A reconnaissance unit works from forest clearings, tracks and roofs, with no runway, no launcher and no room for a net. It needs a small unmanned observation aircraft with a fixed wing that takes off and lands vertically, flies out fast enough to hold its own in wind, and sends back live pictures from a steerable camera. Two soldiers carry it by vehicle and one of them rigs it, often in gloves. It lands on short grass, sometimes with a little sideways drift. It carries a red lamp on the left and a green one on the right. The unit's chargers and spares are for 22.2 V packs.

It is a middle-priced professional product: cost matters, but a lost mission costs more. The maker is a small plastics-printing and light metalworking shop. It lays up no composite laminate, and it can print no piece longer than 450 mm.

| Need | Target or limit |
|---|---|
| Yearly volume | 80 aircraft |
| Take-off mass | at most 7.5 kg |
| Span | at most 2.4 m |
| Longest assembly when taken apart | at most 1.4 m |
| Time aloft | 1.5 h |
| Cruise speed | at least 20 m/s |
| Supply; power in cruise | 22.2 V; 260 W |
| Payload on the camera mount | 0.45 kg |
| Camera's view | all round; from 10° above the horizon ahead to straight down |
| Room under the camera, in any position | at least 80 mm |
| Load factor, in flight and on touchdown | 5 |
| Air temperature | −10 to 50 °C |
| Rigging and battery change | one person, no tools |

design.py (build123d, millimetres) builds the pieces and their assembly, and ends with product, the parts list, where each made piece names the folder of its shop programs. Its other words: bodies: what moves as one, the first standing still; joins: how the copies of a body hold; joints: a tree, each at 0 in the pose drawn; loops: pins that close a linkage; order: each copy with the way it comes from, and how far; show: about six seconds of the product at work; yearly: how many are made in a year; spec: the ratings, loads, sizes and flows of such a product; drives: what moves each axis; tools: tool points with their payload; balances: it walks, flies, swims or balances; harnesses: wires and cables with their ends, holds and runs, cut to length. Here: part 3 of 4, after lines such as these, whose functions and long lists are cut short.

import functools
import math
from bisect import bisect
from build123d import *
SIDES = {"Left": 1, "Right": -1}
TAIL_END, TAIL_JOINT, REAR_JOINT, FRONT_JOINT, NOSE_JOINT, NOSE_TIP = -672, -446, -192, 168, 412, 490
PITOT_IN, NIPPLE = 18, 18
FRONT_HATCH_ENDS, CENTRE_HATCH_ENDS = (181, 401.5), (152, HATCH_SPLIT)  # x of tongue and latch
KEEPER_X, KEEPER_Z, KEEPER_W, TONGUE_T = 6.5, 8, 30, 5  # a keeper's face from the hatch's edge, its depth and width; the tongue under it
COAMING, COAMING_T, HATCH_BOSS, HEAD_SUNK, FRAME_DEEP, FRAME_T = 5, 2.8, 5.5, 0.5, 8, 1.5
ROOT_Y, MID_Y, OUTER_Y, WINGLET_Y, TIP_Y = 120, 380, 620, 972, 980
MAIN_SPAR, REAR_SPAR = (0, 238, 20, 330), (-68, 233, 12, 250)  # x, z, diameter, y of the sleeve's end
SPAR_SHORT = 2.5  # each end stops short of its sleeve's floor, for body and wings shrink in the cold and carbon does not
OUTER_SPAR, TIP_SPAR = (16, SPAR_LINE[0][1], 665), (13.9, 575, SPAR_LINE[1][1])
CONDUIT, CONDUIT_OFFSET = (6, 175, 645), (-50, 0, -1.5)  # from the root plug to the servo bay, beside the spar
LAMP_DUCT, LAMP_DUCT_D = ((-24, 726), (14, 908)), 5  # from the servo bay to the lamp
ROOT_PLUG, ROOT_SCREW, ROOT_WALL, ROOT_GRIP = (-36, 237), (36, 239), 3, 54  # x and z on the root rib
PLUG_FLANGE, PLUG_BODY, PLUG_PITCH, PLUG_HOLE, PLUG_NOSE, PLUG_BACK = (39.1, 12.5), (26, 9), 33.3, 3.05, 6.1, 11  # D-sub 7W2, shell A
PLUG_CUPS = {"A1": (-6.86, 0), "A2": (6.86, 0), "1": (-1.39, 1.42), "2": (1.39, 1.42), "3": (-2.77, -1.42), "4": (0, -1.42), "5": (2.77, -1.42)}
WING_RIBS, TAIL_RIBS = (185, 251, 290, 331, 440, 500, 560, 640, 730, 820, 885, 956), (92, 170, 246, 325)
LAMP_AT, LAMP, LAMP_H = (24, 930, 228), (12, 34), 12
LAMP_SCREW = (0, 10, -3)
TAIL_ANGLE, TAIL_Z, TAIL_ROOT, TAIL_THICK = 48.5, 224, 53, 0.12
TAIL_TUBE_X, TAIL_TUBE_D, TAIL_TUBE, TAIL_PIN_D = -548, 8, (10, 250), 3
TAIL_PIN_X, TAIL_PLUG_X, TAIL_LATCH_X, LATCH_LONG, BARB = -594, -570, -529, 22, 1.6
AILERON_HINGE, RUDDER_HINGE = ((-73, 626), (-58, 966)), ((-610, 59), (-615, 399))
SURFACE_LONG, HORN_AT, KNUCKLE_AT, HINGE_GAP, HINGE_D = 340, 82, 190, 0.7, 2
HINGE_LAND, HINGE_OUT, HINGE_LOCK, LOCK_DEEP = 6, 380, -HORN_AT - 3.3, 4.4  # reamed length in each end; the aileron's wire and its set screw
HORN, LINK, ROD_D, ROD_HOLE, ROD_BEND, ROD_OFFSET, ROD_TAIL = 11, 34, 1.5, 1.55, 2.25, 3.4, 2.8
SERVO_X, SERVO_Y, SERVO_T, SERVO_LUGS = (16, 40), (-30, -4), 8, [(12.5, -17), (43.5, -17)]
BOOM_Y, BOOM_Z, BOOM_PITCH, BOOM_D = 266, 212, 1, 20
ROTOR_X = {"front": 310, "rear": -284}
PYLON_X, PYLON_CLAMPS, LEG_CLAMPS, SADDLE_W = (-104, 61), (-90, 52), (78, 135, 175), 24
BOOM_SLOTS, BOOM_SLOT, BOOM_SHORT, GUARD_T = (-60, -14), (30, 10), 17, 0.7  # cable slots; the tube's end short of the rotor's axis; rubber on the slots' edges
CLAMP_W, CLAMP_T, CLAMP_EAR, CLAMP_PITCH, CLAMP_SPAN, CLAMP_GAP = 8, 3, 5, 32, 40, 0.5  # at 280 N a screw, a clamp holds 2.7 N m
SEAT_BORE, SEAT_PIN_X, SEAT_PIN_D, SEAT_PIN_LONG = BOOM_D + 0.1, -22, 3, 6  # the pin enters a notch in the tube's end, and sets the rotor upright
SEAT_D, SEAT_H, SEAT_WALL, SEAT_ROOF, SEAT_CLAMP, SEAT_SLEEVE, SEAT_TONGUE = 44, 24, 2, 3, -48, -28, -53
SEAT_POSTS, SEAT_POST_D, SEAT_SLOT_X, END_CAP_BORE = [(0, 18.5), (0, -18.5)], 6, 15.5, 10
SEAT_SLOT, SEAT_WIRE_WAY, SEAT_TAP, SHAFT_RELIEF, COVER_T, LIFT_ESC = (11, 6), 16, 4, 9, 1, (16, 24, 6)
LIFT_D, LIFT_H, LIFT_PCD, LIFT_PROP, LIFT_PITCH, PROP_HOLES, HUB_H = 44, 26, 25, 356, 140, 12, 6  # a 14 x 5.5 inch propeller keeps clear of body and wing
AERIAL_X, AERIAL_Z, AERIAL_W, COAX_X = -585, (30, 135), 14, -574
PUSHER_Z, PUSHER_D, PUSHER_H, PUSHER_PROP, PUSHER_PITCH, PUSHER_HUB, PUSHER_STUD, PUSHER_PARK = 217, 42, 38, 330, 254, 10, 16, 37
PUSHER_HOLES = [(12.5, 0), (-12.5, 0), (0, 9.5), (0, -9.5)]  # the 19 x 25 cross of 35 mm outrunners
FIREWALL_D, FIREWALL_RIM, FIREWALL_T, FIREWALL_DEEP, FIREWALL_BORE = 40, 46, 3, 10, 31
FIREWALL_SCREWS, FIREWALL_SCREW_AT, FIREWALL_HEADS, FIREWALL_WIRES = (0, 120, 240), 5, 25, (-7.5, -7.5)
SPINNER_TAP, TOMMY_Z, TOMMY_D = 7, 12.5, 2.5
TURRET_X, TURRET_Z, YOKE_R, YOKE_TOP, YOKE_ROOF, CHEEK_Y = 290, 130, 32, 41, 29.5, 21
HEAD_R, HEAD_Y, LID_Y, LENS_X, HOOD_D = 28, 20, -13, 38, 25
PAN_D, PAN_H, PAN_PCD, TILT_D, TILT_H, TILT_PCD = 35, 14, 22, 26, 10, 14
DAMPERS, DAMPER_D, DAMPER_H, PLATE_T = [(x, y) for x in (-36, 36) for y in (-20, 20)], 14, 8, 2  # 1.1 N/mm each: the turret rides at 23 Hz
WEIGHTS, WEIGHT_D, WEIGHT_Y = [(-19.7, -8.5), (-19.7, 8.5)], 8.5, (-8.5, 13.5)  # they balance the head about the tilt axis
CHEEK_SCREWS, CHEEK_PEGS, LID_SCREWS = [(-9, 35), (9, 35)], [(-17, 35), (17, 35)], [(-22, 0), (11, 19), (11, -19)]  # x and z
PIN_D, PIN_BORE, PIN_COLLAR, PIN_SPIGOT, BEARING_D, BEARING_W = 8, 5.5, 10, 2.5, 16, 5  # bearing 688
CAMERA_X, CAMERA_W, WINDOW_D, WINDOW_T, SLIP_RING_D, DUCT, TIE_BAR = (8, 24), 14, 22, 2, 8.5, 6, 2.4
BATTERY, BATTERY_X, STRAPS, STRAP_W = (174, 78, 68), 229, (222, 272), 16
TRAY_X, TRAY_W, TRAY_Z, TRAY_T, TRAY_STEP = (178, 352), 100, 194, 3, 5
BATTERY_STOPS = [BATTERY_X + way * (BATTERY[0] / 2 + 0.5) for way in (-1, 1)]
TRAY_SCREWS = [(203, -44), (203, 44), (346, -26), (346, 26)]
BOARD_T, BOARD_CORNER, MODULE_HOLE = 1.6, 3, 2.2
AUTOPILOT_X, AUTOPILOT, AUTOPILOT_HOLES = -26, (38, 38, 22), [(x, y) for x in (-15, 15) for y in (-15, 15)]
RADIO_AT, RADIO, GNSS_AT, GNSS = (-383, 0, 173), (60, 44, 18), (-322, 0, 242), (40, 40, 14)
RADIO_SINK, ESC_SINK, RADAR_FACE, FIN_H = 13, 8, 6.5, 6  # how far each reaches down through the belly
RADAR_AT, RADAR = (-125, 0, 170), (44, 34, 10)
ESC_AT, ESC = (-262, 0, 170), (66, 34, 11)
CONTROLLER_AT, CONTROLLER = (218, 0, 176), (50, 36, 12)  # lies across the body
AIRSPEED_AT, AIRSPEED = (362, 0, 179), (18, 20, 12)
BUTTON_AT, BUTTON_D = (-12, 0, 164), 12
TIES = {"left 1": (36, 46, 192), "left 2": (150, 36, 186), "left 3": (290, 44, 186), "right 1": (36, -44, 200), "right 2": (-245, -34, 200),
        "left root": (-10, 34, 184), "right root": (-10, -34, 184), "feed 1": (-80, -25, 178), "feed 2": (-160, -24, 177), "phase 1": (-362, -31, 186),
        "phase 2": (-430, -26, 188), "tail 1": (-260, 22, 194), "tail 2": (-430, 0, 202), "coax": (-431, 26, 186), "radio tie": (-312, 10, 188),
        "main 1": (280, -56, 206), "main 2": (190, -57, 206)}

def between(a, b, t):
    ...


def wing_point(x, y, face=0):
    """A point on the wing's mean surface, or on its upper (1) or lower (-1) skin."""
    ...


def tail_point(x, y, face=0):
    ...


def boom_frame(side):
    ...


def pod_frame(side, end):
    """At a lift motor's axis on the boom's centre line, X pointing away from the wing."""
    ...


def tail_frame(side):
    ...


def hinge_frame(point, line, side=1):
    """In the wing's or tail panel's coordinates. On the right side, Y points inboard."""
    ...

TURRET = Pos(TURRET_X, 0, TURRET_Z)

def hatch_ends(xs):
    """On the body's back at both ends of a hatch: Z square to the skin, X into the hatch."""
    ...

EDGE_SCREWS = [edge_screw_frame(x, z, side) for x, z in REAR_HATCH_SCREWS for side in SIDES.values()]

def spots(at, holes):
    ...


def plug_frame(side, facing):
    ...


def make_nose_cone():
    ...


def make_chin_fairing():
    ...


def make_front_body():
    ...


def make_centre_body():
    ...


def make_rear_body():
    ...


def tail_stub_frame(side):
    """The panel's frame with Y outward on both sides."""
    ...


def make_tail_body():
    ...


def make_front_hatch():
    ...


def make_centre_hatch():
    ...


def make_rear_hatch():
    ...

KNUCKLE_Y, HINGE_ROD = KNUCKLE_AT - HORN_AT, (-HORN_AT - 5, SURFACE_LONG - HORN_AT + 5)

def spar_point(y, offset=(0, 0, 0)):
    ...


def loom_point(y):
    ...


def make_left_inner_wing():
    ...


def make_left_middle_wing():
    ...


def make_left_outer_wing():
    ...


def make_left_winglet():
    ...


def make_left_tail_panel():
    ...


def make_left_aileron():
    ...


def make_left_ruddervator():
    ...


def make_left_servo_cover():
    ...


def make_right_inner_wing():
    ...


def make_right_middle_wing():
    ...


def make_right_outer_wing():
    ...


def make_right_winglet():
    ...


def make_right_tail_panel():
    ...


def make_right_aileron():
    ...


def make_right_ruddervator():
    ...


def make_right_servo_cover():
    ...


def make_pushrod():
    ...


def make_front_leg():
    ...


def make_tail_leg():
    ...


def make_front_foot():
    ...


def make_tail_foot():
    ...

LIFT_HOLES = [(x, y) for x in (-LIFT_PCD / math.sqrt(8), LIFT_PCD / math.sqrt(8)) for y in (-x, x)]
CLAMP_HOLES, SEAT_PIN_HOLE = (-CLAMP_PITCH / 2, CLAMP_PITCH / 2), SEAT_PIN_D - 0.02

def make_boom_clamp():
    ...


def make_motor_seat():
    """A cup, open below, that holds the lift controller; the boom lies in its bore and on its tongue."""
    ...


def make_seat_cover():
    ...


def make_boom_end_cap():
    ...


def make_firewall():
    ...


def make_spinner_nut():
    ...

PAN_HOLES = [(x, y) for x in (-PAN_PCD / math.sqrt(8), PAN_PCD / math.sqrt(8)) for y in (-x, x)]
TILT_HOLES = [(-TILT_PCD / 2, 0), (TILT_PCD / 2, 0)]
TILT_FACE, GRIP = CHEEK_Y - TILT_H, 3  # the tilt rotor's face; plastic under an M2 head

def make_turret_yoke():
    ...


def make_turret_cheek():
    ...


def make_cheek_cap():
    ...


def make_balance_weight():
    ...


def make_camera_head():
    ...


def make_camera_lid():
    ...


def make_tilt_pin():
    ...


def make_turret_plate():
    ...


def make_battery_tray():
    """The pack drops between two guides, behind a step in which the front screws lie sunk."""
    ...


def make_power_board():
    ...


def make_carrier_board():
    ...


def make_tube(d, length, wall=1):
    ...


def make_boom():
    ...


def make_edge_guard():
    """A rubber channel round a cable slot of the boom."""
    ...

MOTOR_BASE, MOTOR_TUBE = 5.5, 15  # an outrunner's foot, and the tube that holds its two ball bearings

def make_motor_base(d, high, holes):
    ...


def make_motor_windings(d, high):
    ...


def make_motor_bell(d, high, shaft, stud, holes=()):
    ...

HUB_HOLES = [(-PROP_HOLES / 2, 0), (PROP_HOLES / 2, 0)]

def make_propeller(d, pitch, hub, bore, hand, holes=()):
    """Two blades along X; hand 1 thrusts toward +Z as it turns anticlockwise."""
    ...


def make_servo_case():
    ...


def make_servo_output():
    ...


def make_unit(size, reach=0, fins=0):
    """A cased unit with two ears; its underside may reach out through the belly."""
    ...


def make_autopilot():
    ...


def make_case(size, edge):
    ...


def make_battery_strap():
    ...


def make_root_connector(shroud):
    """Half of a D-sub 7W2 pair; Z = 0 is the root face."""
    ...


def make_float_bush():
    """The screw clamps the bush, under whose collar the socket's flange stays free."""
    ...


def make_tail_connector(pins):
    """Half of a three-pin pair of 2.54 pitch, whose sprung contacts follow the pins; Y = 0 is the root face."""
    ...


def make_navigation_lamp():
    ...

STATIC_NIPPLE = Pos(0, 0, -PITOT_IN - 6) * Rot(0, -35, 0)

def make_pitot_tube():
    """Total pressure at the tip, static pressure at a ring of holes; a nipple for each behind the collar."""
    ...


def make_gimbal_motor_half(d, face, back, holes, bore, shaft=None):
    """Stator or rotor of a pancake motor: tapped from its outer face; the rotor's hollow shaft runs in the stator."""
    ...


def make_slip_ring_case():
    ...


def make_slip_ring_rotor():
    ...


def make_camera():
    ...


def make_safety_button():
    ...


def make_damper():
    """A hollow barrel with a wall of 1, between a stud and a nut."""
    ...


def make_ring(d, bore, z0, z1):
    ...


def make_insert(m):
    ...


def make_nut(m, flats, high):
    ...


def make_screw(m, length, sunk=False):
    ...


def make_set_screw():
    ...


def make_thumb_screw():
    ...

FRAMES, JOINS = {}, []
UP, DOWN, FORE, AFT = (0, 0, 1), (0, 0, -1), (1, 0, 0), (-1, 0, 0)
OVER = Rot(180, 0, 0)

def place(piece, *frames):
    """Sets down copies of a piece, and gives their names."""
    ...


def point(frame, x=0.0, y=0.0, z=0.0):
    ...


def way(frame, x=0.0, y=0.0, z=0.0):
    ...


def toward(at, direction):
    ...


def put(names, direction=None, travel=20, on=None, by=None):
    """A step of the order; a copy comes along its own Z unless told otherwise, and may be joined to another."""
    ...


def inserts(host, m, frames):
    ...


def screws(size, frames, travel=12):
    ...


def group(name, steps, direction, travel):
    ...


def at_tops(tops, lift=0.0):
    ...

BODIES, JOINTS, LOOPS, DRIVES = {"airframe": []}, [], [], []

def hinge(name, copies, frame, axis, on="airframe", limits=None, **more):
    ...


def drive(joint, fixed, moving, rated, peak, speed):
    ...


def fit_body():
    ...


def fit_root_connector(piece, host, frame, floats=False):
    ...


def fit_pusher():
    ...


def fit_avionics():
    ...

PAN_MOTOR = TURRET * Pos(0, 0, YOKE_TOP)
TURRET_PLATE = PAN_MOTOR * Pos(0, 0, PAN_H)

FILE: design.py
def fit_turret():
    left, right = (0, 1, 0), (0, -1, 0)
    across = lambda y, facing, holes: [TURRET * toward((x, y, z), facing) for x, z in holes]
    on_axis = lambda y: TURRET * Pos(0, y, 0) * Rot(-90, 0, 0)
    copies_of = lambda steps: [name for step in steps for name in step["put"]]
    plate, top = place("Turret plate", TURRET_PLATE), TURRET_PLATE * Pos(0, 0, PLATE_T)
    pan_stator, pan_rotor = place("Pan motor stator", PAN_MOTOR), place("Pan motor rotor", PAN_MOTOR)
    ring_case, ring_rotor = place("Slip ring case", top), place("Slip ring rotor", PAN_MOTOR)
    yoke, cheek, head, lid = (place(name, TURRET) for name in ("Turret yoke", "Turret cheek", "Camera head", "Camera lid"))
    tilt_stator, tilt_rotor = place("Tilt motor stator", on_axis(TILT_FACE)), place("Tilt motor rotor", on_axis(TILT_FACE))
    outer, inner = place("Tilt bearing outer ring", on_axis(-HEAD_Y)), place("Tilt bearing inner ring", on_axis(-HEAD_Y))
    pin = place("Tilt pin", on_axis(-CHEEK_Y))
    JOINS.extend([[ring_case[0], plate[0], "glue"], [ring_rotor[0], pan_rotor[0], "glue"], [outer[0], lid[0], "glue"]])  # the pin slides out of the inner ring
    in_head = [{"put": head}, inserts(head, 2, across(LID_Y, right, LID_SCREWS)), put(tilt_rotor + tilt_stator),
               screws("M2x6", across(TILT_FACE - 2, right, [hole[::-1] for hole in TILT_HOLES])),
               put(place("Balance weight", *across(0, left, WEIGHTS)), right, 30, head, "glue"),
               put(lid, right), screws("M2x6", across(LID_Y - GRIP, right, LID_SCREWS)), put(outer + inner, right)]
    optics = [put(place("Camera", TURRET), FORE, 40, head, "glue"),
              put(place("Camera window", TURRET * toward((LENS_X - WINDOW_T - 0.5, 0, 0), FORE)), on=head, by="glue")]
    caps = [put(place("Cheek cap", *across(0, facing, [(0, 0)])), on=host, by="glue") for facing, host in ((left, yoke), (right, cheek))]
    on_rotor = [put(yoke, DOWN, 40), inserts(yoke, 2, across(-CHEEK_Y, right, CHEEK_SCREWS)), screws("M2x6", [PAN_MOTOR * Pos(x, y, -GRIP) * OVER for x, y in PAN_HOLES])]
    stator_screws, cheek_screws = screws("M2x6", across(CHEEK_Y + GRIP, left, TILT_HOLES)), screws("M2x6", across(-CHEEK_Y - GRIP, right, CHEEK_SCREWS))
    hinge("turret pan", pan_rotor + ring_rotor + cheek + pin + inner + tilt_stator + copies_of([*on_rotor, stator_screws, cheek_screws, *caps]), TURRET, UP, limits=[-180, 180])
    hinge("turret tilt", [name for name in copies_of(in_head + optics) if name not in inner + tilt_stator], TURRET, left, "turret pan", [-20, 90])
    drive("turret pan", pan_stator, pan_rotor, 0.035, 0.07, 120)
    drive("turret tilt", tilt_stator, tilt_rotor, 0.02, 0.035, 120)
    steps = [{"put": plate}, put(pan_stator + pan_rotor, DOWN), screws("M2x6", [top * Pos(x, y) for x, y in PAN_HOLES]), put(ring_case + ring_rotor, travel=30),
             *on_rotor, *group("camera head", in_head, right, 60), stator_screws, *group("cheek", [{"put": cheek}, put(pin, on=cheek, by="glue")], right, 20), cheek_screws,
             *optics, *caps]
    return [put(place("Damper", *[TURRET_PLATE * Pos(x, y, -DAMPER_H) for x, y in DAMPERS]), travel=120), *group("turret", steps, UP, 200),
            screws("M3x6", [top * Pos(x, y) for x, y in DAMPERS])]


def fit_surface(name, piece, panel, frame, hand, limits):
    """A control surface on its hinge rod, with servo, pushrod and cover."""
    outward = frame if hand == "Left" else frame * OVER
    shaft = frame * Pos(LINK, 0, 0)
    surface, case = place(f"{hand} {piece}", frame), place("Servo case", outward)
    output, pushrod = place("Servo output", shaft if hand == "Left" else shaft * Rot(0, 0, 180)), place("Pushrod", outward * Pos(0, 0, -HORN * SIDES[hand]))
    retainers = place("Pushrod retainer", *[FRAMES[pushrod[0]] * toward((x, -1.1, 0), (0, -1, 0)) for x in (0, LINK)])
    hinge(name, surface, frame, (0, 1, 0), limits=limits)
    hinge(f"{name} servo", output, shaft, (0, 1, 0), limits=limits)
    hinge(f"{name} pushrod", pushrod + retainers, shaft * Pos(0, 0, -HORN), (0, 1, 0), f"{name} servo", [-limits[1], -limits[0]])
    LOOPS.append({"between": [f"{name} pushrod", name], "at": point(frame, z=-HORN), "axis": way(frame, y=1)})
    drive(f"{name} servo", case, output, 0.2, 0.5, 400)
    rod_frame, lock = outward * toward((0, HINGE_ROD[0], 0), (0, 1, 0)), frame * Pos(0, HINGE_LOCK * SIDES[hand], 0) * OVER
    if piece == "aileron":  # its wire comes out at the winglet; a tail panel is changed whole
        pivot = [inserts(panel, 2, [lock * Pos(0, 0, LOCK_DEEP)]), put(place("Hinge wire", rod_frame), travel=HINGE_OUT + 5),
                 put(place("Set screw M2x3, thread lock", lock * Pos(0, 0, 3 + HINGE_D / 2)))]
    else:
        pivot = [put(place("Hinge rod", rod_frame), way(outward, y=-1), 380, panel, "glue")]
    return [inserts(panel, 2, [frame * Pos(x, y * SIDES[hand], 0.75) * OVER for x, y in SERVO_LUGS]), put(surface, way(frame, x=-1), 50), *pivot,
            put(case + output, way(frame, z=-1)), put(pushrod, way(outward, y=1), 6), put(retainers, travel=3, on=pushrod, by="clamp"),
            put(place(f"{hand} servo cover", frame), way(frame, z=-1)), screws("M2x8", [frame * Pos(x, y * SIDES[hand], -4.25) * OVER for x, y in SERVO_LUGS])]


def fit_clamps(boom, saddle, frames):
    JOINS.append([saddle[0], boom[0], "clamp"])
    return [put(place("Boom clamp", *frames), on=boom, by="clamp"), screws("M3x10", [frame * Pos(0, y, CLAMP_GAP + CLAMP_EAR) for frame in frames for y in CLAMP_HOLES])]


def fit_pod(hand, end, boom):
    """Gives the steps that mount a lift motor, and those that follow the wiring."""
    frame, name = pod_frame(SIDES[hand], end), f"{hand.lower()} {end} rotor"
    motor, ceiling = frame * Pos(0, 0, SEAT_H / 2), frame * Pos(0, 0, SEAT_H / 2 - SEAT_ROOF) * OVER
    hub, floor = motor * Pos(0, 0, LIFT_H), frame * Pos(0, 0, -SEAT_H / 2) * OVER
    seat = place("Motor seat", frame)
    base, windings, bell = (place(f"Lift motor {part}", motor) for part in ("base", "windings", "bell"))
    propeller = place("Lift propeller CW" if (hand == "Left") == (end == "front") else "Lift propeller CCW", hub)
    hub_screws = screws("M3x8", [hub * Pos(x, y, HUB_H - 2) for x, y in HUB_HOLES])
    hinge(name, bell + propeller + hub_screws["put"], motor, UP)
    drive(name, base, bell, 0.4, 0.58, 44400)  # 21 mN m an amp; 28 A turn the propeller at 7400 rpm, and the hover takes 0.33 N m
    mount = group(f"{name} pod", [{"put": seat}, put(place("Seat pin", frame * Pos(SEAT_PIN_X, 0, -SEAT_H / 2)), way(frame, z=-1), 10, seat, "press"),
                                  put(base + windings + bell), screws("M3x8 countersunk", [ceiling * Pos(x, y) for x, y in LIFT_HOLES]),
                                  put(place("Lift controller", ceiling), travel=30, on=seat, by="glue"),  # a thermal adhesive pad
                                  put(place("Boom end cap", frame * toward((SEAT_D / 2, 0, 0), FORE)), on=seat, by="glue")], way(frame, x=1), 50)
    return (mount + fit_clamps(boom, seat, [frame * Pos(SEAT_CLAMP, 0, 0)]),
            [put(place("Seat cover", floor)), screws("M2x4", [floor * Pos(x, y, COVER_T) for x, y in SEAT_POSTS])], [put(propeller), hub_screws])


def tube_frame(side, tube, offset=(0, 0, 0)):
    start, end = (Vector(p.X, side * p.Y, p.Z) for p in (spar_point(y, offset) for y in tube[1:]))
    return toward(start, end - start)


def fit_wing(hand):
    side, name = SIDES[hand], hand.lower()
    inner, middle, outer, tip = (place(f"{hand} {part}") for part in ("inner wing", "middle wing", "outer wing", "winglet"))
    spar, tip_spar, conduit = (place(piece, tube_frame(side, *tube)) for piece, *tube in (("Outer spar", OUTER_SPAR), ("Tip spar", TIP_SPAR), ("Wing conduit", CONDUIT, CONDUIT_OFFSET)))
    along, frame = way(FRAMES[spar[0]], z=1), boom_frame(side)
    JOINS.extend([tube[0], panel[0], "glue"] for tube, panel in ((spar, middle), (spar, outer), (tip_spar, outer)))
    lamp = Pos(LAMP_AT[0], side * LAMP_AT[1], LAMP_AT[2]) * Rot(0, 0, 90 - 90 * side)
    root_screw = lambda y: toward((ROOT_SCREW[0], side * y, ROOT_SCREW[1]), (0, -side, 0))
    steps = [{"put": inner}, inserts(inner, 4, [root_screw(ROOT_Y)]),
             inserts(inner, 3, [frame * Pos(x, y, CLAMP_GAP) * OVER for x in PYLON_CLAMPS for y in CLAMP_HOLES]),
             put(spar, along, 270, inner, "glue"), put(tip_spar, along, 100, spar, "glue"), put(conduit, along, 250, inner, "glue"),
             put(middle, along, 460, inner, "glue"), put(outer, along, 230, middle, "glue"), put(tip, (0, side, 0), 20, outer, "glue"),
             inserts(outer, 2, [lamp * Pos(*LAMP_SCREW[:2]) * OVER]), put(place("Red lamp" if side > 0 else "Green lamp", lamp), DOWN), screws("M2x6", [lamp * Pos(LAMP_SCREW) * OVER]),
             *fit_surface(f"{name} aileron", "aileron", outer, hinge_frame(wing_point, AILERON_HINGE, side), hand, [-28, 22])]
    boom, leg = place("Boom", frame), place("Front leg", Pos(0, side * BOOM_Y, 0))
    guards = put(place("Edge guard", *[frame * Pos(x, 0, 0) for x in BOOM_SLOTS]), on=boom, by="glue")
    steps += [*group(f"{name} boom", [{"put": boom}, guards], way(frame, z=-1), 20), *fit_clamps(boom, inner, [frame * Pos(x, 0, 0) * OVER for x in PYLON_CLAMPS]),
              *group(f"{name} leg", [{"put": leg}, inserts(leg, 3, [frame * Pos(x, y, -CLAMP_GAP) for x in LEG_CLAMPS for y in CLAMP_HOLES]),
                                     put(place("Front foot", FRAMES[leg[0]]), DOWN, 20, leg, "glue")], way(frame, z=-1), 30),
              *fit_clamps(boom, leg, [frame * Pos(x, 0, 0) for x in LEG_CLAMPS])]
    mounts, covers, propellers = (front + rear for front, rear in zip(*(fit_pod(hand, end, boom) for end in ROTOR_X)))
    steps += mounts + covers + fit_root_connector("Root plug", inner, plug_frame(side, -side))
    return group(f"{name} wing", steps, (0, side, 0), 240) + [{"put": place("Wing thumb screw", root_screw(ROOT_Y - ROOT_GRIP)), "path": [[0, -side * 90, 0], [0, 0, 70]]}], propellers


def fit_tail(hand):
    side = SIDES[hand]
    frame, stub = tail_frame(side), tail_stub_frame(side)
    panel, out, inward, plug = place(f"{hand} tail panel", frame), way(stub, y=1), way(stub, y=-1), stub * Pos(TAIL_PLUG_X, TAIL_ROOT, 0)
    JOINS.append([panel[0], "Tail body-1", "snap"])
    steps = [{"put": panel}, put(place("Tail tube", stub * toward((TAIL_TUBE_X, TAIL_TUBE[0], 0), (0, 1, 0))), inward, 210, panel, "glue"),
             put(place("Tail pin", stub * toward((TAIL_PIN_X, TAIL_ROOT - 8, 0), (0, 1, 0))), inward, 20, panel, "glue"), put(place("Tail plug", plug), inward, 20, panel, "glue"),
             *fit_surface(f"{hand.lower()} ruddervator", "ruddervator", panel, frame * hinge_frame(tail_point, RUDDER_HINGE, side), hand, [-20, 28])]
    return group(f"{hand.lower()} tail", steps, out, 70)


def fit_battery():
    floor = TRAY_Z + TRAY_T
    tray, battery = place("Battery tray", Pos(0, 0, TRAY_Z)), place("Battery", Pos(BATTERY_X, 0, floor))
    straps = place("Battery strap", *[Pos(x, 0, floor) for x in STRAPS])
    JOINS.extend([strap, held[0], "tie"] for strap in straps for held in (tray, battery))  # drawn tight through a buckle and closed by hook and loop
    return [{"put": tray, "path": [[0, 0, 25], [24, 0, 0], [0, 0, 90]]}, screws("M3x6", at_tops(spots((0, 0, floor), TRAY_SCREWS)), 110),
            {"put": battery, "path": [[0, 0, TRAY_STEP + 1], [FRONT_HATCH_ENDS[0] + 2 * KEEPER_X + 3 - BATTERY_STOPS[0], 0, 0], [0, 0, 110]]}, {"put": straps, "in_place": "threaded"}]


def fit_latched_hatch(piece, ends, keeper_on, angle):
    """Its tongue is slid under one keeper, and it swings down until the latch snaps under the other."""
    lid, tongue = place(piece), hatch_ends(ends)[0]
    JOINS.append([lid[0], keeper_on, "snap"])
    return {"put": lid, "turn": {"at": point(tongue, 3, 0, -2), "axis": way(tongue, y=-1), "angle": angle}, "path": [way(tongue, 6, 0, 0.3), [0, 0, 70]]}


def fit_hatches():
    return [put(place("Rear hatch"), travel=60), *(screws("M3x10 countersunk", [frame * Pos(0, 0, -HEAD_SUNK)]) for frame in EDGE_SCREWS),
            fit_latched_hatch("Centre hatch", CENTRE_HATCH_ENDS, "Rear body-1", 5), fit_latched_hatch("Front hatch", FRONT_HATCH_ENDS, "Front body-1", 7)]


ORDER = fit_body()
pusher_pod, PROPELLERS = fit_pusher()
ORDER += pusher_pod + fit_turret() + fit_avionics()
ORDER += [put(place(piece, toward((x, SPAR_SHORT - half, z), (0, 1, 0))), travel=half + ROOT_Y + 20) for piece, (x, z, _, half) in (("Main spar", MAIN_SPAR), ("Rear spar", REAR_SPAR))]
for hand in SIDES:
    wing_steps, lift_propellers = fit_wing(hand)
    ORDER += wing_steps + fit_tail(hand)
    PROPELLERS += lift_propellers
ORDER += PROPELLERS + fit_battery() + fit_hatches()

# ======== Wiring
# Rails: the battery's 22.2 V goes through the power board to each wing (21.5 A in the hover), to the pusher (11 A in cruise, 25 A in the climb) and,
#   behind a 5 A fuse, to the carrier board. That has six current-limited converters: 6 V, 5 A for the left aileron, ruddervator and lamp, and the same
#   for the right (3.6 A each with both servos stalled, a 2.5 A fuse in each outlet); 12 V, fused at 1.5 A, for the radio; 12 V, 1 A for the turret; and two of
#   5 V, 1 A, one for the autopilot and one for satellite receiver, radar and airspeed sensor, which also backs up the autopilot through a diode.
#   The controllers are set to 28 A in a lift motor's windings, which is 25 A from the battery: 50 A a wing, for seconds; and 45 A for the pusher.
#   The main switch is the battery's anti-spark plug, which lies ahead of the pack under the latched front hatch, and is reached from the nose.
# Lift motors: a controller under each, on the root feed and boom loom. Pusher: its controller in the belly, on the pusher feed. Servos: the autopilot's
#   pulses, on the wing and tail looms. Pan and tilt motors, their encoders and the camera: the turret controller, through the slip ring.
#   The safety button and each sensor have a socket of their own on the carrier board.
HARNESSES, PORT, STARBOARD = [], (0, 1, 0), (0, -1, 0)

def harness(name, after, ends, runs, wires=(), holds=None, cover=None, cables=()):
    HARNESSES.append({"name": name, "after": after, "ends": ends, "holds": holds or {}, "runs": [{"via": run, "cover": cover} if cover and isinstance(run, list) else run for run in runs],
                      "wires": list(wires), "cables": list(cables)})


def wire_end(on, by, at, out, row, frame=Location(), **more):
    return {"on": on, "by": by, "at": point(frame, *at), "out": way(frame, *out), "row": way(frame, *row), **more}


def on_unit(unit, by, at, out, row=PORT, **more):
    """An end given in the unit's own coordinates."""
    return wire_end(unit, by, at, out, row, FRAMES[unit], **more)


def socket(board, ref):
    return {"board": f"{board} board-1", "ref": ref, "keyed": f"sleeve marked {ref}, and its length"}


def tied(name, d):
    x, y, z = TIES[name]
    section = ("Tail", "Rear", "Centre", "Front")[bisect((TAIL_JOINT, REAR_JOINT, FRONT_JOINT), x)]
    return {name: {"tie": f"{section} body-1", "at": [x, y, z + d / 2], "along": FORE}}


def cores(a, b, nets, size, amps, pins_a=None, pins_b=None):
    """Wires between two ends, pin by pin; supplies and phases carry the amps."""
    colour = lambda net: "black" if net == "GND" else "red" if "+" in net or net in ("VBAT", "VIN") else "blue" if net[-2:] in ("_U", "_V", "_W") else "white"
    return [[net, f"{a}.{p}", f"{b}.{q}", f"{size} {colour(net)}", 0.02 if colour(net) == "white" else amps]
            for net, p, q in zip(nets.split(), pins_a or range(1, 13), pins_b or range(1, 13))]


def wire_power():
    main = lambda out, **more: wire_end("Battery tray-1", "XT90", (TRAY_X[1] - 12, 0, TRAY_Z + TRAY_T + TRAY_STEP + 5.5), out, FORE, **more)
    harness("Battery lead", "Battery-1", {"battery": on_unit("Battery-1", "lead", (BATTERY[0] / 2, 10, 48), FORE, pitch=6), "plug": main(PORT, mates="Main lead.plug")},
            [["battery", 100, (346, 28, 236), (342, 42, 218), "plug"]], cores("battery", "plug", "GND BAT+", "AWG10 silicone", 44))
    harness("Main lead", "Power board-1", {"plug": main(STARBOARD, mates="Battery lead.plug", after="Battery-1"), "inlet": socket("Power", "J1")},
            [["plug", 86, (328, -47, 210), "main 1", 92, "main 2", 155, (135, -45, 228), (104, -12, 242), "inlet"]], cores("plug", "inlet", "GND BAT+", "AWG10 silicone", 44),
            tied("main 1", 10.6) | tied("main 2", 10.6))
    esc, face = "Pusher controller-1", ESC[0] / 2
    harness("Pusher feed", "Power board-1", {"outlet": socket("Power", "J3"), "esc": on_unit(esc, "lead", (face, -10, 7), FORE, pitch=4)},
            [["outlet", 113, (-14, -19, 183), "feed 1", 82, "feed 2", 74, "esc"]], cores("outlet", "esc", "GND VBAT", "AWG14 silicone", 25), tied("feed 1", 7.3) | tied("feed 2", 7.3))
    harness("Pusher signal", "@autopilot", {"carrier": socket("Carrier", "J11"), "esc": on_unit(esc, "lead", (face, -3, 9), FORE, pitch=1)},
            [["carrier", 60, "esc"]], cores("carrier", "esc", "ESC_P GND", "AWG28 PTFE", 0.02), cover="twisted")
    harness("Pusher phases", esc, {"esc": on_unit(esc, "bullet", (-face, -10, 8), AFT, pitch=4.6), "motor": on_unit("Pusher motor base-1", "lead", (*FIREWALL_WIRES, 0), DOWN, pitch=2.9)},
            [["esc", 61, "phase 1", 72, "phase 2", 255, "motor"]], cores("esc", "motor", "PUSH_U PUSH_V PUSH_W", "AWG16 silicone", 20), tied("phase 1", 6.6) | tied("phase 2", 6.6), "braid")


def wire_avionics():
    harness("Avionics supply", "@autopilot", {"outlet": socket("Power", "J5"), "carrier": socket("Carrier", "J1")},
            [["outlet", 90, (96, -30, 203), "right 1", 95, "carrier"]], cores("outlet", "carrier", "VIN VIN VSENS ISENS GND GND", "AWG24 PTFE", 1.1), tied("right 1", 3.2), "braid")
    harness("Safety lead", "@autopilot", {"carrier": socket("Carrier", "J6"), "button": on_unit("Safety button-1", "lead", (0, 0, 14), UP, pitch=2)},
            [["carrier", 50, (-18, -1, 193), "button"]], cores("carrier", "button", "SAFETY GND", "AWG28 PTFE", 0.02), cover="twisted")
    harness("Radar lead", "@autopilot", {"carrier": socket("Carrier", "J10"), "radar": on_unit("Landing radar-1", "lead", (-RADAR[0] / 2, -10, 6), AFT, pitch=1)},
            [["carrier", 65, (-188, -6, 186), "radar"]], cores("carrier", "radar", "+5V_OUT RAD_TX RAD_RX GND", "AWG28 PTFE", 0.2, (1, 2, 3, 5)), cover="twisted")
    harness("Radio lead", "Radio-1", {"carrier": socket("Carrier", "J9"), "radio": on_unit("Radio-1", "JST GH 6", (RADIO[0] / 2, 12, 13), FORE)},
            [["carrier", 140, "radio tie", 39, "radio"]], cores("carrier", "radio", "+12V_RADIO TEL_TX TEL_RX VIDEO_N VIDEO_P GND", "AWG26 PTFE", 0.6), tied("radio tie", 2.6), "twisted")
    harness("Satellite lead", "Satellite receiver-1", {"carrier": socket("Carrier", "J12"), "receiver": on_unit("Satellite receiver-1", "JST GH 4", (0, -GNSS[1] / 2, 7), STARBOARD, FORE)},
            [["carrier", 70, "right 2", 90, "receiver"]], cores("carrier", "receiver", "+5V_OUT CAN2_H CAN2_L GND", "AWG28 PTFE", 0.12), tied("right 2", 2), "twisted")
    harness("Nose loom", "@autopilot",
            {"link": socket("Carrier", "J4"), "bus": socket("Carrier", "J5"), "turret": on_unit("Turret controller-1", "JST GH 6", (14, CONTROLLER[1] / 2, 7), PORT, FORE),
             "airspeed": on_unit("Airspeed sensor-1", "JST GH 4", (0, AIRSPEED[1] / 2, 8), PORT, FORE)},
            [["link", 90, "left 1", 118, "left 2", 55, "turret"], ["bus", 100, "left 1"], ["left 2", 143, (203, 36, 186), "left 3", 95, (352, 36, 188), "airspeed"]],
            cores("link", "turret", "+12V_TURRET TUR_TX TUR_RX VIDEO_P VIDEO_N GND", "AWG26 PTFE", 0.5) + cores("bus", "airspeed", "+5V_OUT CAN1_H CAN1_L GND", "AWG28 PTFE", 0.04),
            tied("left 1", 3) | tied("left 2", 3) | tied("left 3", 2), "twisted")
    for name, y, nipple in (("Pitot", -4, Pos(0, 0, -PITOT_IN - 6)), ("Static", 4, STATIC_NIPPLE)):
        probe = wire_end("Pitot tube-1", "fitting", (0, 0, -NIPPLE), DOWN, PORT, FRAMES["Pitot tube-1"] * nipple, after="Pitot tube-1")
        harness(f"{name} hose", "@nose", {"sensor": on_unit("Airspeed sensor-1", "fitting", (AIRSPEED[0] / 2, y, 9), FORE), "probe": probe},
                [["sensor", 92, "probe"]], cables=[{"kind": "silicone hose 4x2.5", "d": 4, "from": "sensor", "to": "probe"}])
    harness("Aerial cable", "Radio-1",
            {"radio": on_unit("Radio-1", "U.FL", (0, RADIO[1] / 2, 13), PORT, UP, exit=AFT), "aerial": on_unit("Aerial-1", "lead", (4, 0, AERIAL_Z[1] - AERIAL_Z[0]), UP, FORE)},
            [["radio", 49, "coax", 220, (-500, 14, 200), (-558, 2, 205), (COAX_X, 0, 190), (COAX_X, 0, 164), "aerial"]], holds=tied("coax", 1.8),
            cables=[{"kind": "coax", "d": 1.8, "from": "radio", "to": "aerial"}])


def wire_turret():
    tilt, camera = "TILT_U TILT_V TILT_W +3V3 TILT_ANGLE GND", "+5V_CAM CAM_P CAM_N SDA SCL GND"  # the video runs on a twisted pair, as it does on to the radio (100BASE-T1)
    outlet = lambda pins, x: on_unit("Turret controller-1", f"JST SH {pins}", (x, -CONTROLLER[1] / 2, 8), STARBOARD, FORE)
    harness("Pan lead", "Turret controller-1", {"controller": outlet(6, -12), "motor": on_unit("Pan motor stator-1", "lead", (-PAN_D / 2, 0, PAN_H - 2.5), AFT, pitch=0.7)},
            [["controller", 38, "motor"]], cores("controller", "motor", "PAN_U PAN_V PAN_W +3V3 PAN_ANGLE GND", "AWG30 PTFE", 0.5))
    harness("Slip ring lead", "Turret controller-1", {"controller": outlet(12, 6), "ring": on_unit("Slip ring case-1", "lead", (-6.5, 0, 3), AFT, pitch=0.65)},
            [["controller", 50, "ring"]], cores("controller", "ring", f"{tilt} {camera}", "AWG32 PTFE", 0.45))
    duct, roof = CHEEK_Y + PIN_SPIGOT + DUCT - 1, YOKE_ROOF + 4
    ring = lambda y: on_unit("Slip ring rotor-1", "lead", (0, y, 2), DOWN, FORE, pitch=0.65)
    harness("Tilt lead", "@camera head", {"ring": ring(1.2), "motor": wire_end("Tilt motor stator-1", "solder", (0, CHEEK_Y, 0), PORT, FORE, TURRET, pitch=0.7)},
            [["ring", 70, point(TURRET, 0, 12, roof), point(TURRET, 0, duct, 24), point(TURRET, 0, duct, 7), "motor"]], cores("ring", "motor", tilt, "AWG32 PTFE", 0.45))
    # The camera is soldered outside the head, and its slack is pushed in behind it.
    harness("Camera lead", "@cheek", {"ring": ring(-1.2), "camera": on_unit("Camera-1", "solder", (CAMERA_X[0], 0, 0), AFT, UP, pitch=0.8)},
            [["ring", 27, point(TURRET, 0, -10, roof), "cheek", 66, point(TURRET, 0, -duct, 20), point(TURRET, 0, -CHEEK_Y, 0), "head", 55,
              point(TURRET, 0, 3, 7), point(TURRET, -2, -2, 17), point(TURRET, -1, -4, 8), "camera"]],
            cores("ring", "camera", camera, "AWG32 PTFE", 0.3),
            {"cheek": {"tie": "Turret cheek-1", "at": point(TURRET, 0, -CHEEK_Y, YOKE_TOP - TIE_BAR - 0.9), "along": STARBOARD, "after": "Turret cheek-1"},
             "head": {"by": "glue", "on": "Camera head-1", "at": point(TURRET, 0, -6, 0), "along": PORT}}, "twisted")


def servo_end(n):
    return on_unit(f"Servo case-{n}", "JST PH 3", (sum(SERVO_X) / 2 + 4, SERVO_Y[0], 0.5), STARBOARD, FORE, fitted_in_place=True)


def cups(half, pins):
    """Solder cups on the back of a root connector."""
    back = on_unit(half, "solder", (0, 0, -PLUG_BACK), DOWN, FORE)
    return back | {"pins": {pin: point(Pos(*back["at"]), PLUG_CUPS[pin][0], 0, PLUG_CUPS[pin][1]) for pin in pins}}


def wire_wing(hand, n):
    side, name, letter = SIDES[hand], hand.lower(), hand[0]
    rail, throttles, boom, bonded = f"+6V_WING_{letter}", [f"ESC_{letter}F", f"ESC_{letter}R"], boom_frame(side), f"{hand} winglet-1"
    servo, inboard, outboard, heavy = f"{rail} GND AIL_{letter}", f"Root socket-{n}", f"Root plug-{n}", ("A1", "A2")
    inside = lambda at, z=0.0: [round(at.X, 1), round(side * at.Y, 1), round(at.Z + z, 1)]
    slack = [inside(wing_point(x, y)) for x, y in ((-33, 141), (-15, 145), (-15, 158))]
    conduit = [inside(spar_point(y, CONDUIT_OFFSET)) for y in range(CONDUIT[1] - 5, CONDUIT[2] + 1, 25)]
    harness(f"{hand} root feed", "Power board-1", {"outlet": socket("Power", f"J{2 * n}"), "root": cups(inboard, heavy)},
            [["outlet", 41, f"{name} root", 115, (ROOT_PLUG[0], side * 72, 232), "root"]], cores("outlet", "root", "GND VBAT", "AWG12 silicone", 21.5, pins_b=heavy), tied(f"{name} root", 9.2))
    harness(f"{hand} root signals", "@autopilot", {"carrier": socket("Carrier", f"J{n + 1}"), "root": cups(inboard, "12345")},
            [["carrier", 115, (-34, side * 34, 215), (ROOT_PLUG[0], side * 66, 239), "root"]], cores("carrier", "root", " ".join([servo, *throttles]), "AWG26 PTFE", 0.8), cover="braid")
    # The wing's wires are pushed through conduit and duct while the servo bay is open, and soldered to the plug before it is screwed in.
    lamp = on_unit("Red lamp-1" if side > 0 else "Green lamp-1", "lead", (0, -2.5, 3.5), STARBOARD, FORE, pitch=1)
    harness(f"{hand} wing loom", bonded, {"root": cups(outboard, "123"), "servo": servo_end(2 * n - 1), "lamp": lamp},
            [{"via": ["root", 535, *slack, *conduit, "fork"], "cover": "twisted", "in": f"Wing conduit-{n}"}, ["fork", 50, inside(wing_point(-56, 660)), "servo"],
             ["fork", 70, inside(wing_point(-16, 680)), "bay", 240, *(inside(wing_point(*between(*LAMP_DUCT, k / 4))) for k in range(5)), "lamp"]],
            cores("root", "servo", servo, "AWG26 PTFE", 0.7) + cores("root", "lamp", f"{rail} GND", "AWG26 PTFE", 0.1),
            {"fork": {"at": inside(spar_point(CONDUIT[2] + 4, CONDUIT_OFFSET)), "along": [0, side, 0]},
             "bay": {"by": "glue", "on": f"{hand} outer wing-1", "at": inside(wing_point(-27, 704, 1), -2), "along": [0, side, 0]}}, "twisted")
    # The boom's loom is glued into the wing over the pylon, and its two branches are fed into the boom as that is offered up.
    holds = {"inboard": {"at": inside(loom_point(WING_RIBS[0] - 18)), "along": [0, side, 0]},
             "pylon": {"by": "glue", "on": f"{hand} inner wing-1", "at": inside(loom_point(BOOM_Y - 2), z=1), "along": [0, side, 0]}}
    ends, wires = {"power": cups(outboard, heavy), "signals": cups(outboard, "45")}, []
    for k, pod in enumerate(ROTOR_X):
        esc, motor = (f"Lift {part}-{2 * n - 1 + k}" for part in ("controller", "motor base"))
        frame, mounted = pod_frame(side, pod), f"@{name} {pod} rotor pod"
        ends[pod] = wire_end(esc, "solder", (-LIFT_ESC[0] / 2, 0, 4.5), AFT, PORT, frame, pitch=2.5, after=mounted)
        holds[f"{pod} seat"] = {"by": "glue", "on": f"Motor seat-{2 * n - 1 + k}", "at": point(frame, 0.5 - BOOM_SHORT, 0, 4.7), "along": way(frame, x=1), "after": mounted}
        wires += cores("power", pod, "GND VBAT", "AWG16 silicone", 10.8, heavy, (1, 3)) + cores("signals", pod, throttles[k], "AWG26 PTFE", 0.02, [4 + k], [2])
        harness(f"{hand} {pod} phases", esc, {"motor": on_unit(motor, "lead", (SEAT_SLOT_X, 0, 0), DOWN, pitch=2.6), "esc": wire_end(esc, "solder", (1, 0, 3), DOWN, PORT, frame, pitch=2.6)},
                [["motor", 34, point(frame, 8, 0, -6), "esc"]], cores("motor", "esc", " ".join(f"M{2 * n - 1 + k}_{phase}" for phase in "UVW"), "AWG18 silicone", 13))
    harness(f"{hand} boom loom", bonded, ends,
            [["power", 38, "inboard", 114, "pylon", 362, point(boom, -22, 0, 12), point(boom, 4, 0, 0), point(boom, ROTOR_X["front"] - 40), "front seat", 7.5, "front"], ["signals", 38, "inboard"],
             ["pylon", 251, point(boom, -54, 0, 12), point(boom, -80, 0, 0), point(boom, ROTOR_X["rear"] + 40), "rear seat", 7.5, "rear"]],
            wires, holds, "braid")  # each 40 A cup is made for AWG8, and takes the two AWG16 twisted together


def wire_tail():
    ends, runs, wires = {}, [["tail 1", 176, "tail 2"]], []
    for n, (hand, side) in enumerate(SIDES.items(), 1):
        name, nets = hand.lower(), f"+6V_TAIL_{hand[0]} GND RUD_{hand[0]}"
        ends |= {f"{name} outlet": socket("Carrier", f"J{6 + n}") | {"fitted_in_place": True},
                 name: on_unit(f"Tail socket-{n}", "lead", (0, -8.5, 0), STARBOARD, FORE, pitch=2.54)}
        runs += [[f"{name} outlet", 85, "tail 1"], ["tail 2", 195, (TAIL_TUBE_X - 8, side * 2, 213), point(tail_stub_frame(side), TAIL_PLUG_X, 16), name]]
        wires += cores(f"{name} outlet", name, nets, "AWG26 PTFE", 0.7)
        harness(f"{hand} tail lead", f"Servo case-{2 * n}", {"plug": on_unit(f"Tail plug-{n}", "lead", (0, 2.5, 0), PORT, FORE, pitch=2.54), "servo": servo_end(2 * n)},
                [["plug", 85, "servo"]], cores("plug", "servo", nets, "AWG26 PTFE", 0.7))
    harness("Tail loom", "@autopilot", ends, runs, wires, tied("tail 1", 2.6) | tied("tail 2", 2.6), "twisted")


wire_power()
wire_avionics()
wire_turret()
wire_tail()
for number, hand in enumerate(SIDES, 1):
    wire_wing(hand, number)


def copies(piece, part):
    return [frame * part for name, frame in FRAMES.items() if name.rpartition("-")[0] == piece]


if __name__ == "__main__":
    assembly = Compound(children=[
        *copies("Centre body", make_centre_body()),  # Centre body
        *copies("Front body", make_front_body()),  # Front body
        *copies("Rear body", make_rear_body()),  # Rear body
        *copies("Tail body", make_tail_body()),  # Tail body
        *copies("Nose cone", make_nose_cone()),  # Nose cone
        *copies("Front hatch", make_front_hatch()),  # Front hatch
        *copies("Centre hatch", make_centre_hatch()),  # Centre hatch
        *copies("Rear hatch", make_rear_hatch()),  # Rear hatch
        *copies("Left inner wing", make_left_inner_wing()),  # Left inner wing
        *copies("Right inner wing", make_right_inner_wing()),  # Right inner wing
        *copies("Left middle wing", make_left_middle_wing()),  # Left middle wing
        *copies("Right middle wing", make_right_middle_wing()),  # Right middle wing
        *copies("Left outer wing", make_left_outer_wing()),  # Left outer wing
        *copies("Right outer wing", make_right_outer_wing()),  # Right outer wing
        *copies("Left winglet", make_left_winglet()),  # Left winglet
        *copies("Right winglet", make_right_winglet()),  # Right winglet
        *copies("Left aileron", make_left_aileron()),  # Left aileron
        *copies("Right aileron", make_right_aileron()),  # Right aileron
        *copies("Left tail panel", make_left_tail_panel()),  # Left tail panel
        *copies("Right tail panel", make_right_tail_panel()),  # Right tail panel
        *copies("Left ruddervator", make_left_ruddervator()),  # Left ruddervator
        *copies("Right ruddervator", make_right_ruddervator()),  # Right ruddervator
        *copies("Left servo cover", make_left_servo_cover()),  # Left servo cover
        *copies("Right servo cover", make_right_servo_cover()),  # Right servo cover
        *copies("Pushrod", make_pushrod()),  # Pushrod
        *copies("Front leg", make_front_leg()),  # Front leg
        *copies("Tail leg", make_tail_leg()),  # Tail leg
        *copies("Front foot", make_front_foot()),  # Front foot
        *copies("Tail foot", make_tail_foot()),  # Tail foot
        *copies("Boom clamp", make_boom_clamp()),  # Boom clamp
        *copies("Motor seat", make_motor_seat()),  # Motor seat
        *copies("Seat cover", make_seat_cover()),  # Seat cover
        *copies("Boom end cap", make_boom_end_cap()),  # Boom end cap
        *copies("Firewall", make_firewall()),  # Firewall
        *copies("Spinner nut", make_spinner_nut()),  # Spinner nut
        *copies("Turret plate", make_turret_plate()),  # Turret plate
        *copies("Turret yoke", make_turret_yoke()),  # Turret yoke
        *copies("Turret cheek", make_turret_cheek()),  # Turret cheek
        *copies("Camera head", make_camera_head()),  # Camera head
        *copies("Camera lid", make_camera_lid()),  # Camera lid
        *copies("Tilt pin", make_tilt_pin()),  # Tilt pin
        *copies("Battery tray", make_battery_tray()),  # Battery tray
        *copies("Chin fairing", make_chin_fairing()),  # Chin fairing
        *copies("Cheek cap", make_cheek_cap()),  # Cheek cap
        *copies("Balance weight", make_balance_weight()),  # Balance weight
        *copies("Power board", make_power_board()),  # Power board
        *copies("Carrier board", make_carrier_board()),  # Carrier board
        *copies("Boom", make_boom()),  # Boom
        *copies("Servo case", make_servo_case()),  # Servo case
        *copies("Servo output", make_servo_output()),  # Servo output
        *copies("Slip ring case", make_slip_ring_case()),  # Slip ring case
        *copies("Slip ring rotor", make_slip_ring_rotor()),  # Slip ring rotor
        *copies("Camera", make_camera()),  # Camera
        *copies("Damper", make_damper()),  # Damper
        *copies("Autopilot", make_autopilot()),  # Autopilot
        *copies("Safety button", make_safety_button()),  # Safety button
        *copies("Battery strap", make_battery_strap()),  # Battery strap
        *copies("Main spar", make_tube(MAIN_SPAR[2], 2 * (MAIN_SPAR[3] - SPAR_SHORT))),  # Main spar
        *copies("Rear spar", make_tube(REAR_SPAR[2], 2 * (REAR_SPAR[3] - SPAR_SHORT))),  # Rear spar
        *copies("Outer spar", make_tube(OUTER_SPAR[0], OUTER_SPAR[2] - OUTER_SPAR[1])),  # Outer spar
        *copies("Tip spar", make_tube(TIP_SPAR[0], TIP_SPAR[2] - TIP_SPAR[1], 0.95)),  # Tip spar
        *copies("Wing conduit", make_tube(CONDUIT[0], CONDUIT[2] - CONDUIT[1], 0.5)),  # Wing conduit
        *copies("Hinge wire", make_tube(HINGE_D, HINGE_OUT)),  # Hinge wire
        *copies("Seat pin", make_tube(SEAT_PIN_D, SEAT_PIN_LONG, SEAT_PIN_D)),  # Seat pin
        *copies("Pushrod retainer", make_ring(4, ROD_D, 0, 0.8)),  # Pushrod retainer
        *copies("Edge guard", make_edge_guard()),  # Edge guard
        *copies("Tail tube", make_tube(TAIL_TUBE_D, TAIL_TUBE[1] - TAIL_TUBE[0])),  # Tail tube
        *copies("Hinge rod", make_tube(HINGE_D, HINGE_ROD[1] - HINGE_ROD[0])),  # Hinge rod
        *copies("Tail pin", make_tube(TAIL_PIN_D, 20, TAIL_PIN_D)),  # Tail pin
        *copies("Lift motor base", make_motor_base(LIFT_D, LIFT_H, LIFT_HOLES)),  # Lift motor base
        *copies("Lift motor windings", make_motor_windings(LIFT_D, LIFT_H)),  # Lift motor windings
        *copies("Lift motor bell", make_motor_bell(LIFT_D, LIFT_H, 4, 5, HUB_HOLES)),  # Lift motor bell
        *copies("Lift propeller CW", make_propeller(LIFT_PROP, LIFT_PITCH, HUB_H, 4, -1, HUB_HOLES)),  # Lift propeller CW
        *copies("Lift propeller CCW", make_propeller(LIFT_PROP, LIFT_PITCH, HUB_H, 4, 1, HUB_HOLES)),  # Lift propeller CCW
        *copies("Lift controller", make_case(LIFT_ESC, 1)),  # Lift controller
        *copies("Pusher motor base", make_motor_base(PUSHER_D, PUSHER_H, PUSHER_HOLES)),  # Pusher motor base
        *copies("Pusher motor windings", make_motor_windings(PUSHER_D, PUSHER_H)),  # Pusher motor windings
        *copies("Pusher motor bell", make_motor_bell(PUSHER_D, PUSHER_H, 5, PUSHER_STUD)),  # Pusher motor bell
        *copies("Pusher propeller", make_propeller(PUSHER_PROP, PUSHER_PITCH, PUSHER_HUB, 5, 1)),  # Pusher propeller
        *copies("Pusher controller", make_unit(ESC, ESC_SINK, fins=8)),  # Pusher controller
        *copies("Pan motor stator", make_gimbal_motor_half(PAN_D, PAN_H, PAN_H - 5, PAN_HOLES, 12.1)),  # Pan motor stator
        *copies("Pan motor rotor", make_gimbal_motor_half(PAN_D, 0, PAN_H - 5.2, PAN_HOLES, SLIP_RING_D + 0.5, (12, PAN_H - 0.5))),  # Pan motor rotor
        *copies("Tilt motor stator", make_gimbal_motor_half(TILT_D, TILT_H, TILT_H - 4.8, TILT_HOLES, 6.1)),  # Tilt motor stator
        *copies("Tilt motor rotor", make_gimbal_motor_half(TILT_D, 0, TILT_H - 5, [hole[::-1] for hole in TILT_HOLES], 3, (6, TILT_H - 1.5))),  # Tilt motor rotor
        *copies("Tilt bearing outer ring", make_ring(BEARING_D, 11, 0, BEARING_W)),  # Tilt bearing outer ring
        *copies("Tilt bearing inner ring", make_ring(10.6, PIN_D, 0, BEARING_W)),  # Tilt bearing inner ring
        *copies("Camera window", make_ring(WINDOW_D, 0, 0, WINDOW_T)),  # Camera window
        *copies("Turret controller", make_unit(CONTROLLER)),  # Turret controller
        *copies("Radio", make_unit(RADIO, RADIO_SINK, fins=10)),  # Radio
        *copies("Aerial", make_case((AERIAL_W, BOARD_T, AERIAL_Z[1] - AERIAL_Z[0]), 0.2)),  # Aerial
        *copies("Satellite receiver", make_unit(GNSS)),  # Satellite receiver
        *copies("Landing radar", make_unit(RADAR, RADAR_FACE)),  # Landing radar
        *copies("Airspeed sensor", make_unit(AIRSPEED)),  # Airspeed sensor
        *copies("Pitot tube", make_pitot_tube()),  # Pitot tube
        *copies("Button nut", make_nut(BUTTON_D, 14, 2)),  # Button nut
        *copies("Red lamp", make_navigation_lamp()),  # Red lamp
        *copies("Green lamp", make_navigation_lamp()),  # Green lamp
        *copies("Root socket", make_root_connector(shroud=False)),  # Root socket
        *copies("Float bush", make_float_bush()),  # Float bush
        *copies("Root plug", make_root_connector(shroud=True)),  # Root plug
        *copies("Tail socket", make_tail_connector(pins=False)),  # Tail socket
        *copies("Tail plug", make_tail_connector(pins=True)),  # Tail plug
        *copies("Battery", make_case(BATTERY, 4)),  # Battery
        *copies("Wing thumb screw", make_thumb_screw()),  # Wing thumb screw
        *copies("Insert M2", make_insert(2)),  # Insert M2
        *copies("Insert M2.5", make_insert(2.5)),  # Insert M2.5
        *copies("Insert M3", make_insert(3)),  # Insert M3
        *copies("Insert M4", make_insert(4)),  # Insert M4
        *copies("Screw M2x4, thread lock", make_screw(2, 4)),  # Screw M2x4, thread lock
        *copies("Screw M2x6, thread lock", make_screw(2, 6)),  # Screw M2x6, thread lock
        *copies("Screw M2x8, thread lock", make_screw(2, 8)),  # Screw M2x8, thread lock
        *copies("Screw M2.5x5, thread lock", make_screw(2.5, 5)),  # Screw M2.5x5, thread lock
        *copies("Screw M3x6, thread lock", make_screw(3, 6)),  # Screw M3x6, thread lock
        *copies("Screw M3x8, thread lock", make_screw(3, 8)),  # Screw M3x8, thread lock
        *copies("Screw M3x10, thread lock", make_screw(3, 10)),  # Screw M3x10, thread lock
        *copies("Screw M3x8 countersunk, thread lock", make_screw(3, 8, sunk=True)),  # Screw M3x8 countersunk, thread lock
        *copies("Screw M3x10 countersunk, thread lock", make_screw(3, 10, sunk=True)),  # Screw M3x10 countersunk, thread lock
        *copies("Set screw M2x3, thread lock", make_set_screw()),  # Set screw M2x3, thread lock
    ])

GREY, DARK_GREY, CARBON = "#a9aeb5 paint", "#70757c paint", "#1b1c1e plastic"


def made(names, material, finish, **more):
    return {name: {"folder": name.lower().replace(" ", "_"), "material": material, "finish": finish, **more} for name in names}


def bought(name, material, finish, grams, threads=()):
    return {"bought": name, "material": material, "finish": finish, "grams": grams, **({"threads": list(threads)} if threads else {})}


def thread(d, start, end, male=False):
    return {"male": male, "d": d, "pitch": {2: 0.4, 3: 0.5, 4: 0.7, 5: 0.8, 12: 0.75}[d], "from": list(start), "to": list(end)}


def tapped(d, holes, z0, z1):
    return [thread(d, (x, y, z0), (x, y, z1)) for x, y in holes]


def both(*names):
    return [f"{hand} {name}" for name in names for hand in SIDES]


LIFT_MOTOR = "brushless outrunner motor 4012, 450 KV, 22.2 V, 28 A, 28 N thrust, two ball bearings"
PUSHER_MOTOR = "brushless outrunner motor 3520, 500 KV, 22.2 V, 45 A, shaft M5 left-hand thread, two ball bearings"
SERVO = "wing servo 8 mm, 6 V, 0.5 N m, metal gears 250:1, ball bearing, potentiometer, three-pin socket"
PAN_DRIVE = "brushless gimbal motor 2804, 12 V, hollow shaft, two ball bearings, magnetic encoder"
TILT_DRIVE = "brushless gimbal motor 2204, 12 V, two ball bearings, magnetic encoder"
ROOT_SOCKET = "D-sub 7W2 socket, float mount, two 40 A and five signal contacts"
SLIP_RING = "capsule slip ring 8.5 mm, 12 ways, 1 A"
ROTORS = {f"{hand.lower()} {end} rotor": -1 if (hand == "Left") == (end == "front") else 1 for hand in SIDES for end in ROTOR_X}


def lifting(turns):
    return {name: 360 * turns * sense for name, sense in ROTORS.items()}


def steering(roll, pitch):
    return {"left aileron servo": roll, "right aileron servo": -roll, "left ruddervator servo": pitch, "right ruddervator servo": pitch}


product = {
    "name": "VTOL fixed-wing observation drone",
    "yearly": 80,
    "pieces": {
        **made(["Front body", "Centre body", "Rear body", "Tail body", "Front hatch", "Centre hatch", "Rear hatch", "Turret yoke", "Turret cheek", "Cheek cap", "Camera head", "Camera lid",
                *both("inner wing", "middle wing", "outer wing", "winglet", "aileron", "tail panel", "ruddervator")], "PA12", GREY),
        **made(["Nose cone", "Chin fairing", "Front leg", "Tail leg", *both("servo cover")], "PA12", DARK_GREY),
        **made(["Front foot", "Tail foot"], "rubber EPDM", "black rubber"),
        **made(["Boom clamp", "Boom end cap"], "aluminium 6061-T6", "aluminium"),
        **made(["Tilt pin"], "PA12", "black plastic"),  # it is also the bush in which the camera's wires twist
        **made(["Motor seat"], "aluminium 6061-T6", "black anodised",
               threads=tapped(3, [(SEAT_CLAMP, y) for y in CLAMP_HOLES], -CLAMP_GAP, -SEAT_H / 2) + tapped(2, SEAT_POSTS, -SEAT_H / 2, SEAT_TAP - SEAT_H / 2)),
        **made(["Firewall"], "aluminium 6061-T6", "black anodised",
               threads=[thread(3, *(point(Rot(0, 0, angle), d / 2, 0, -FIREWALL_SCREW_AT) for d in (FIREWALL_D, FIREWALL_BORE))) for angle in FIREWALL_SCREWS]),
        **made(["Spinner nut"], "aluminium 6061-T6", "black anodised", threads=tapped(5, [(0, 0)], 0, SPINNER_TAP)),
        **made(["Seat cover", "Turret plate"], "aluminium 5052-H32", "black anodised"),
        **made(["Battery tray"], "PA12", "white plastic"),
        **made(["Balance weight"], "brass C360", "brass"),
        **made(["Pushrod"], "stainless spring steel 301", "stainless steel"),
        **made(["Power board", "Carrier board"], "FR4", "green plastic"),
        "Main spar": bought("carbon tube 20 x 18, 655 long", "carbon fibre", CARBON, 61),
        "Rear spar": bought("carbon tube 12 x 10, 495 long", "carbon fibre", CARBON, 27),
        "Outer spar": bought("carbon tube 16 x 14, 533 long", "carbon fibre", CARBON, 39),
        "Tip spar": bought("telescoping carbon tube 14 x 12, 248 long", "carbon fibre", CARBON, 15),
        "Wing conduit": bought("nylon tube 6 x 5, 470 long", "PA12", "white plastic", 4.1),
        "Hinge wire": bought("straight stainless wire 2, 380 long", "stainless steel", "stainless steel", 9.4),
        "Pushrod retainer": bought("push-on retaining clip for 1.5 wire", "stainless steel", "blackened steel", 0.05),
        "Edge guard": bought("rubber grommet strip for a 1 mm edge, 72 long", "rubber EPDM", "black rubber", 0.3),
        "Seat pin": {"bought": "ISO2338 3x6", "finish": "stainless steel"},
        "Boom": bought("carbon tube 20 x 18, 560 long, with five slots and two notches", "carbon fibre", CARBON, 51),  # slotted to drawing by the tube's maker
        "Tail tube": bought("carbon tube 8 x 6, 240 long", "carbon fibre", CARBON, 8),
        "Hinge rod": bought("carbon rod 2, 350 long", "carbon fibre", CARBON, 1.7),
        "Tail pin": {"bought": "ISO2338 3x20"},
        "Lift motor base": bought(LIFT_MOTOR, "aluminium 7075", "black anodised", 20, tapped(3, LIFT_HOLES, 0, MOTOR_BASE)),
        "Lift motor windings": bought(LIFT_MOTOR, "copper on silicon steel", "copper", 58),
        "Lift motor bell": bought(LIFT_MOTOR, "aluminium and steel", "black anodised", 54, tapped(3, HUB_HOLES, LIFT_H, LIFT_H - 4.5)),
        "Lift propeller CW": bought("carbon propeller 14 x 5.5 inch, clockwise", "carbon fibre", CARBON, 21),
        "Lift propeller CCW": bought("carbon propeller 14 x 5.5 inch, anticlockwise", "carbon fibre", CARBON, 21),
        "Lift controller": bought("brushless speed controller (ESC) 50 A, 6S, on a thermal adhesive pad", "FR4", "blue plastic", 7),
        "Pusher motor base": bought(PUSHER_MOTOR, "aluminium 7075", "black anodised", 26, tapped(3, PUSHER_HOLES, 0, MOTOR_BASE)),
        "Pusher motor windings": bought(PUSHER_MOTOR, "copper on silicon steel", "copper", 94),
        "Pusher motor bell": bought(PUSHER_MOTOR, "aluminium and steel", "black anodised", 80, [thread(5, (0, 0, PUSHER_H + PUSHER_HUB - 2), (0, 0, PUSHER_H + PUSHER_STUD), True)]),
        "Pusher propeller": bought("carbon pusher propeller 13 x 10 inch", "carbon fibre", CARBON, 22),
        "Pusher controller": bought("brushless speed controller (ESC) 80 A, 6S, finned aluminium case", "aluminium", "black anodised", 58),
        "Servo case": bought(SERVO, "aluminium", "black anodised", 8.5),
        "Servo output": bought(SERVO, "steel", "black plastic", 0.8),
        "Pan motor stator": bought(PAN_DRIVE, "aluminium and copper", "black anodised", 22, tapped(2, PAN_HOLES, PAN_H, PAN_H - 4.5)),
        "Pan motor rotor": bought(PAN_DRIVE, "aluminium and steel", "grey anodised", 19, tapped(2, PAN_HOLES, 0, 4.5)),
        "Tilt motor stator": bought(TILT_DRIVE, "aluminium and copper", "black anodised", 11, tapped(2, TILT_HOLES, TILT_H, TILT_H - 4.5)),
        "Tilt motor rotor": bought(TILT_DRIVE, "aluminium and steel", "grey anodised", 10, tapped(2, [hole[::-1] for hole in TILT_HOLES], 0, 4.5)),
        "Slip ring case": bought(SLIP_RING, "plastic", "black plastic", 3),
        "Slip ring rotor": bought(SLIP_RING, "brass", "brass", 1.5),
        "Tilt bearing outer ring": {"bought": "BEARING 688"},
        "Tilt bearing inner ring": {"bought": "BEARING 688"},
        "Camera": bought("HD camera module with lens and inertial sensor, 5 V 1.5 W", "aluminium and glass", "black plastic", 12),
        "Camera window": bought("coated glass window 22 x 2", "glass", "clear", 1.9),
        "Damper": bought("hollow silicone damping ball 14 x 8, 30 Shore A, 1.1 N/mm, M3 stud and tapped hole", "silicone", "blue plastic", 1.5, [thread(3, (0, 0, 0), (0, 0, -4), True), *tapped(3, [(0, 0)], DAMPER_H, DAMPER_H - 4.5)]),
        "Turret controller": bought("two-axis gimbal controller with video encoder, 12 V 6 W", "aluminium", "grey anodised", 32),
        "Autopilot": bought("autopilot module with gyroscopes, accelerometers and barometer, 5 V 2.5 W", "aluminium", "#d9772b paint", 34, tapped(2, AUTOPILOT_HOLES, 0, 6)),
        "Radio": bought("video and telemetry radio 2.4 GHz, 12 V 7 W, finned aluminium case", "aluminium", "grey anodised", 92),
        "Aerial": bought("printed dipole antenna 2.4 GHz, 105 x 14", "FR4", "green plastic", 4.5),
        "Satellite receiver": bought("GNSS receiver with compass, CAN, 5 V 0.6 W", "plastic", "black plastic", 28),
        "Landing radar": bought("radar altimeter 24 GHz, 5 V 1 W", "plastic", "dark grey plastic", 30),
        "Airspeed sensor": bought("differential pressure sensor, CAN, 5 V 0.2 W", "plastic", "black plastic", 5),
        "Pitot tube": bought("pitot-static tube 3 x 80, two nipples", "stainless steel", "stainless steel", 4),
        "Safety button": bought("sealed panel push button M12, momentary, 2 A", "stainless steel", "stainless steel", 7, [thread(12, (0, 0, 0), (0, 0, 10), True)]),
        "Button nut": bought("panel nut M12x0.75", "brass", "nickel", 1.2, tapped(12, [(0, 0)], 0, 2)),
        "Red lamp": bought("LED navigation lamp, red, 6 V 0.5 W", "PC", "#b3261e plastic", 3.5),
        "Green lamp": bought("LED navigation lamp, green, 6 V 0.5 W", "PC", "#2f9e6b plastic", 3.5),
        "Root socket": bought(ROOT_SOCKET, "PBT and brass", "black plastic", 9),
        "Float bush": bought(ROOT_SOCKET, "stainless steel", "stainless steel", 0.1),
        "Root plug": bought("D-sub 7W2 plug, two 40 A and five signal contacts", "PBT and brass", "zinc steel", 8),
        "Tail socket": bought("three-pin socket, 2.54 pitch, 3 A", "PBT and brass", "black plastic", 0.3),
        "Tail plug": bought("three-pin plug, 2.54 pitch, 3 A", "PBT and brass", "black plastic", 0.2),
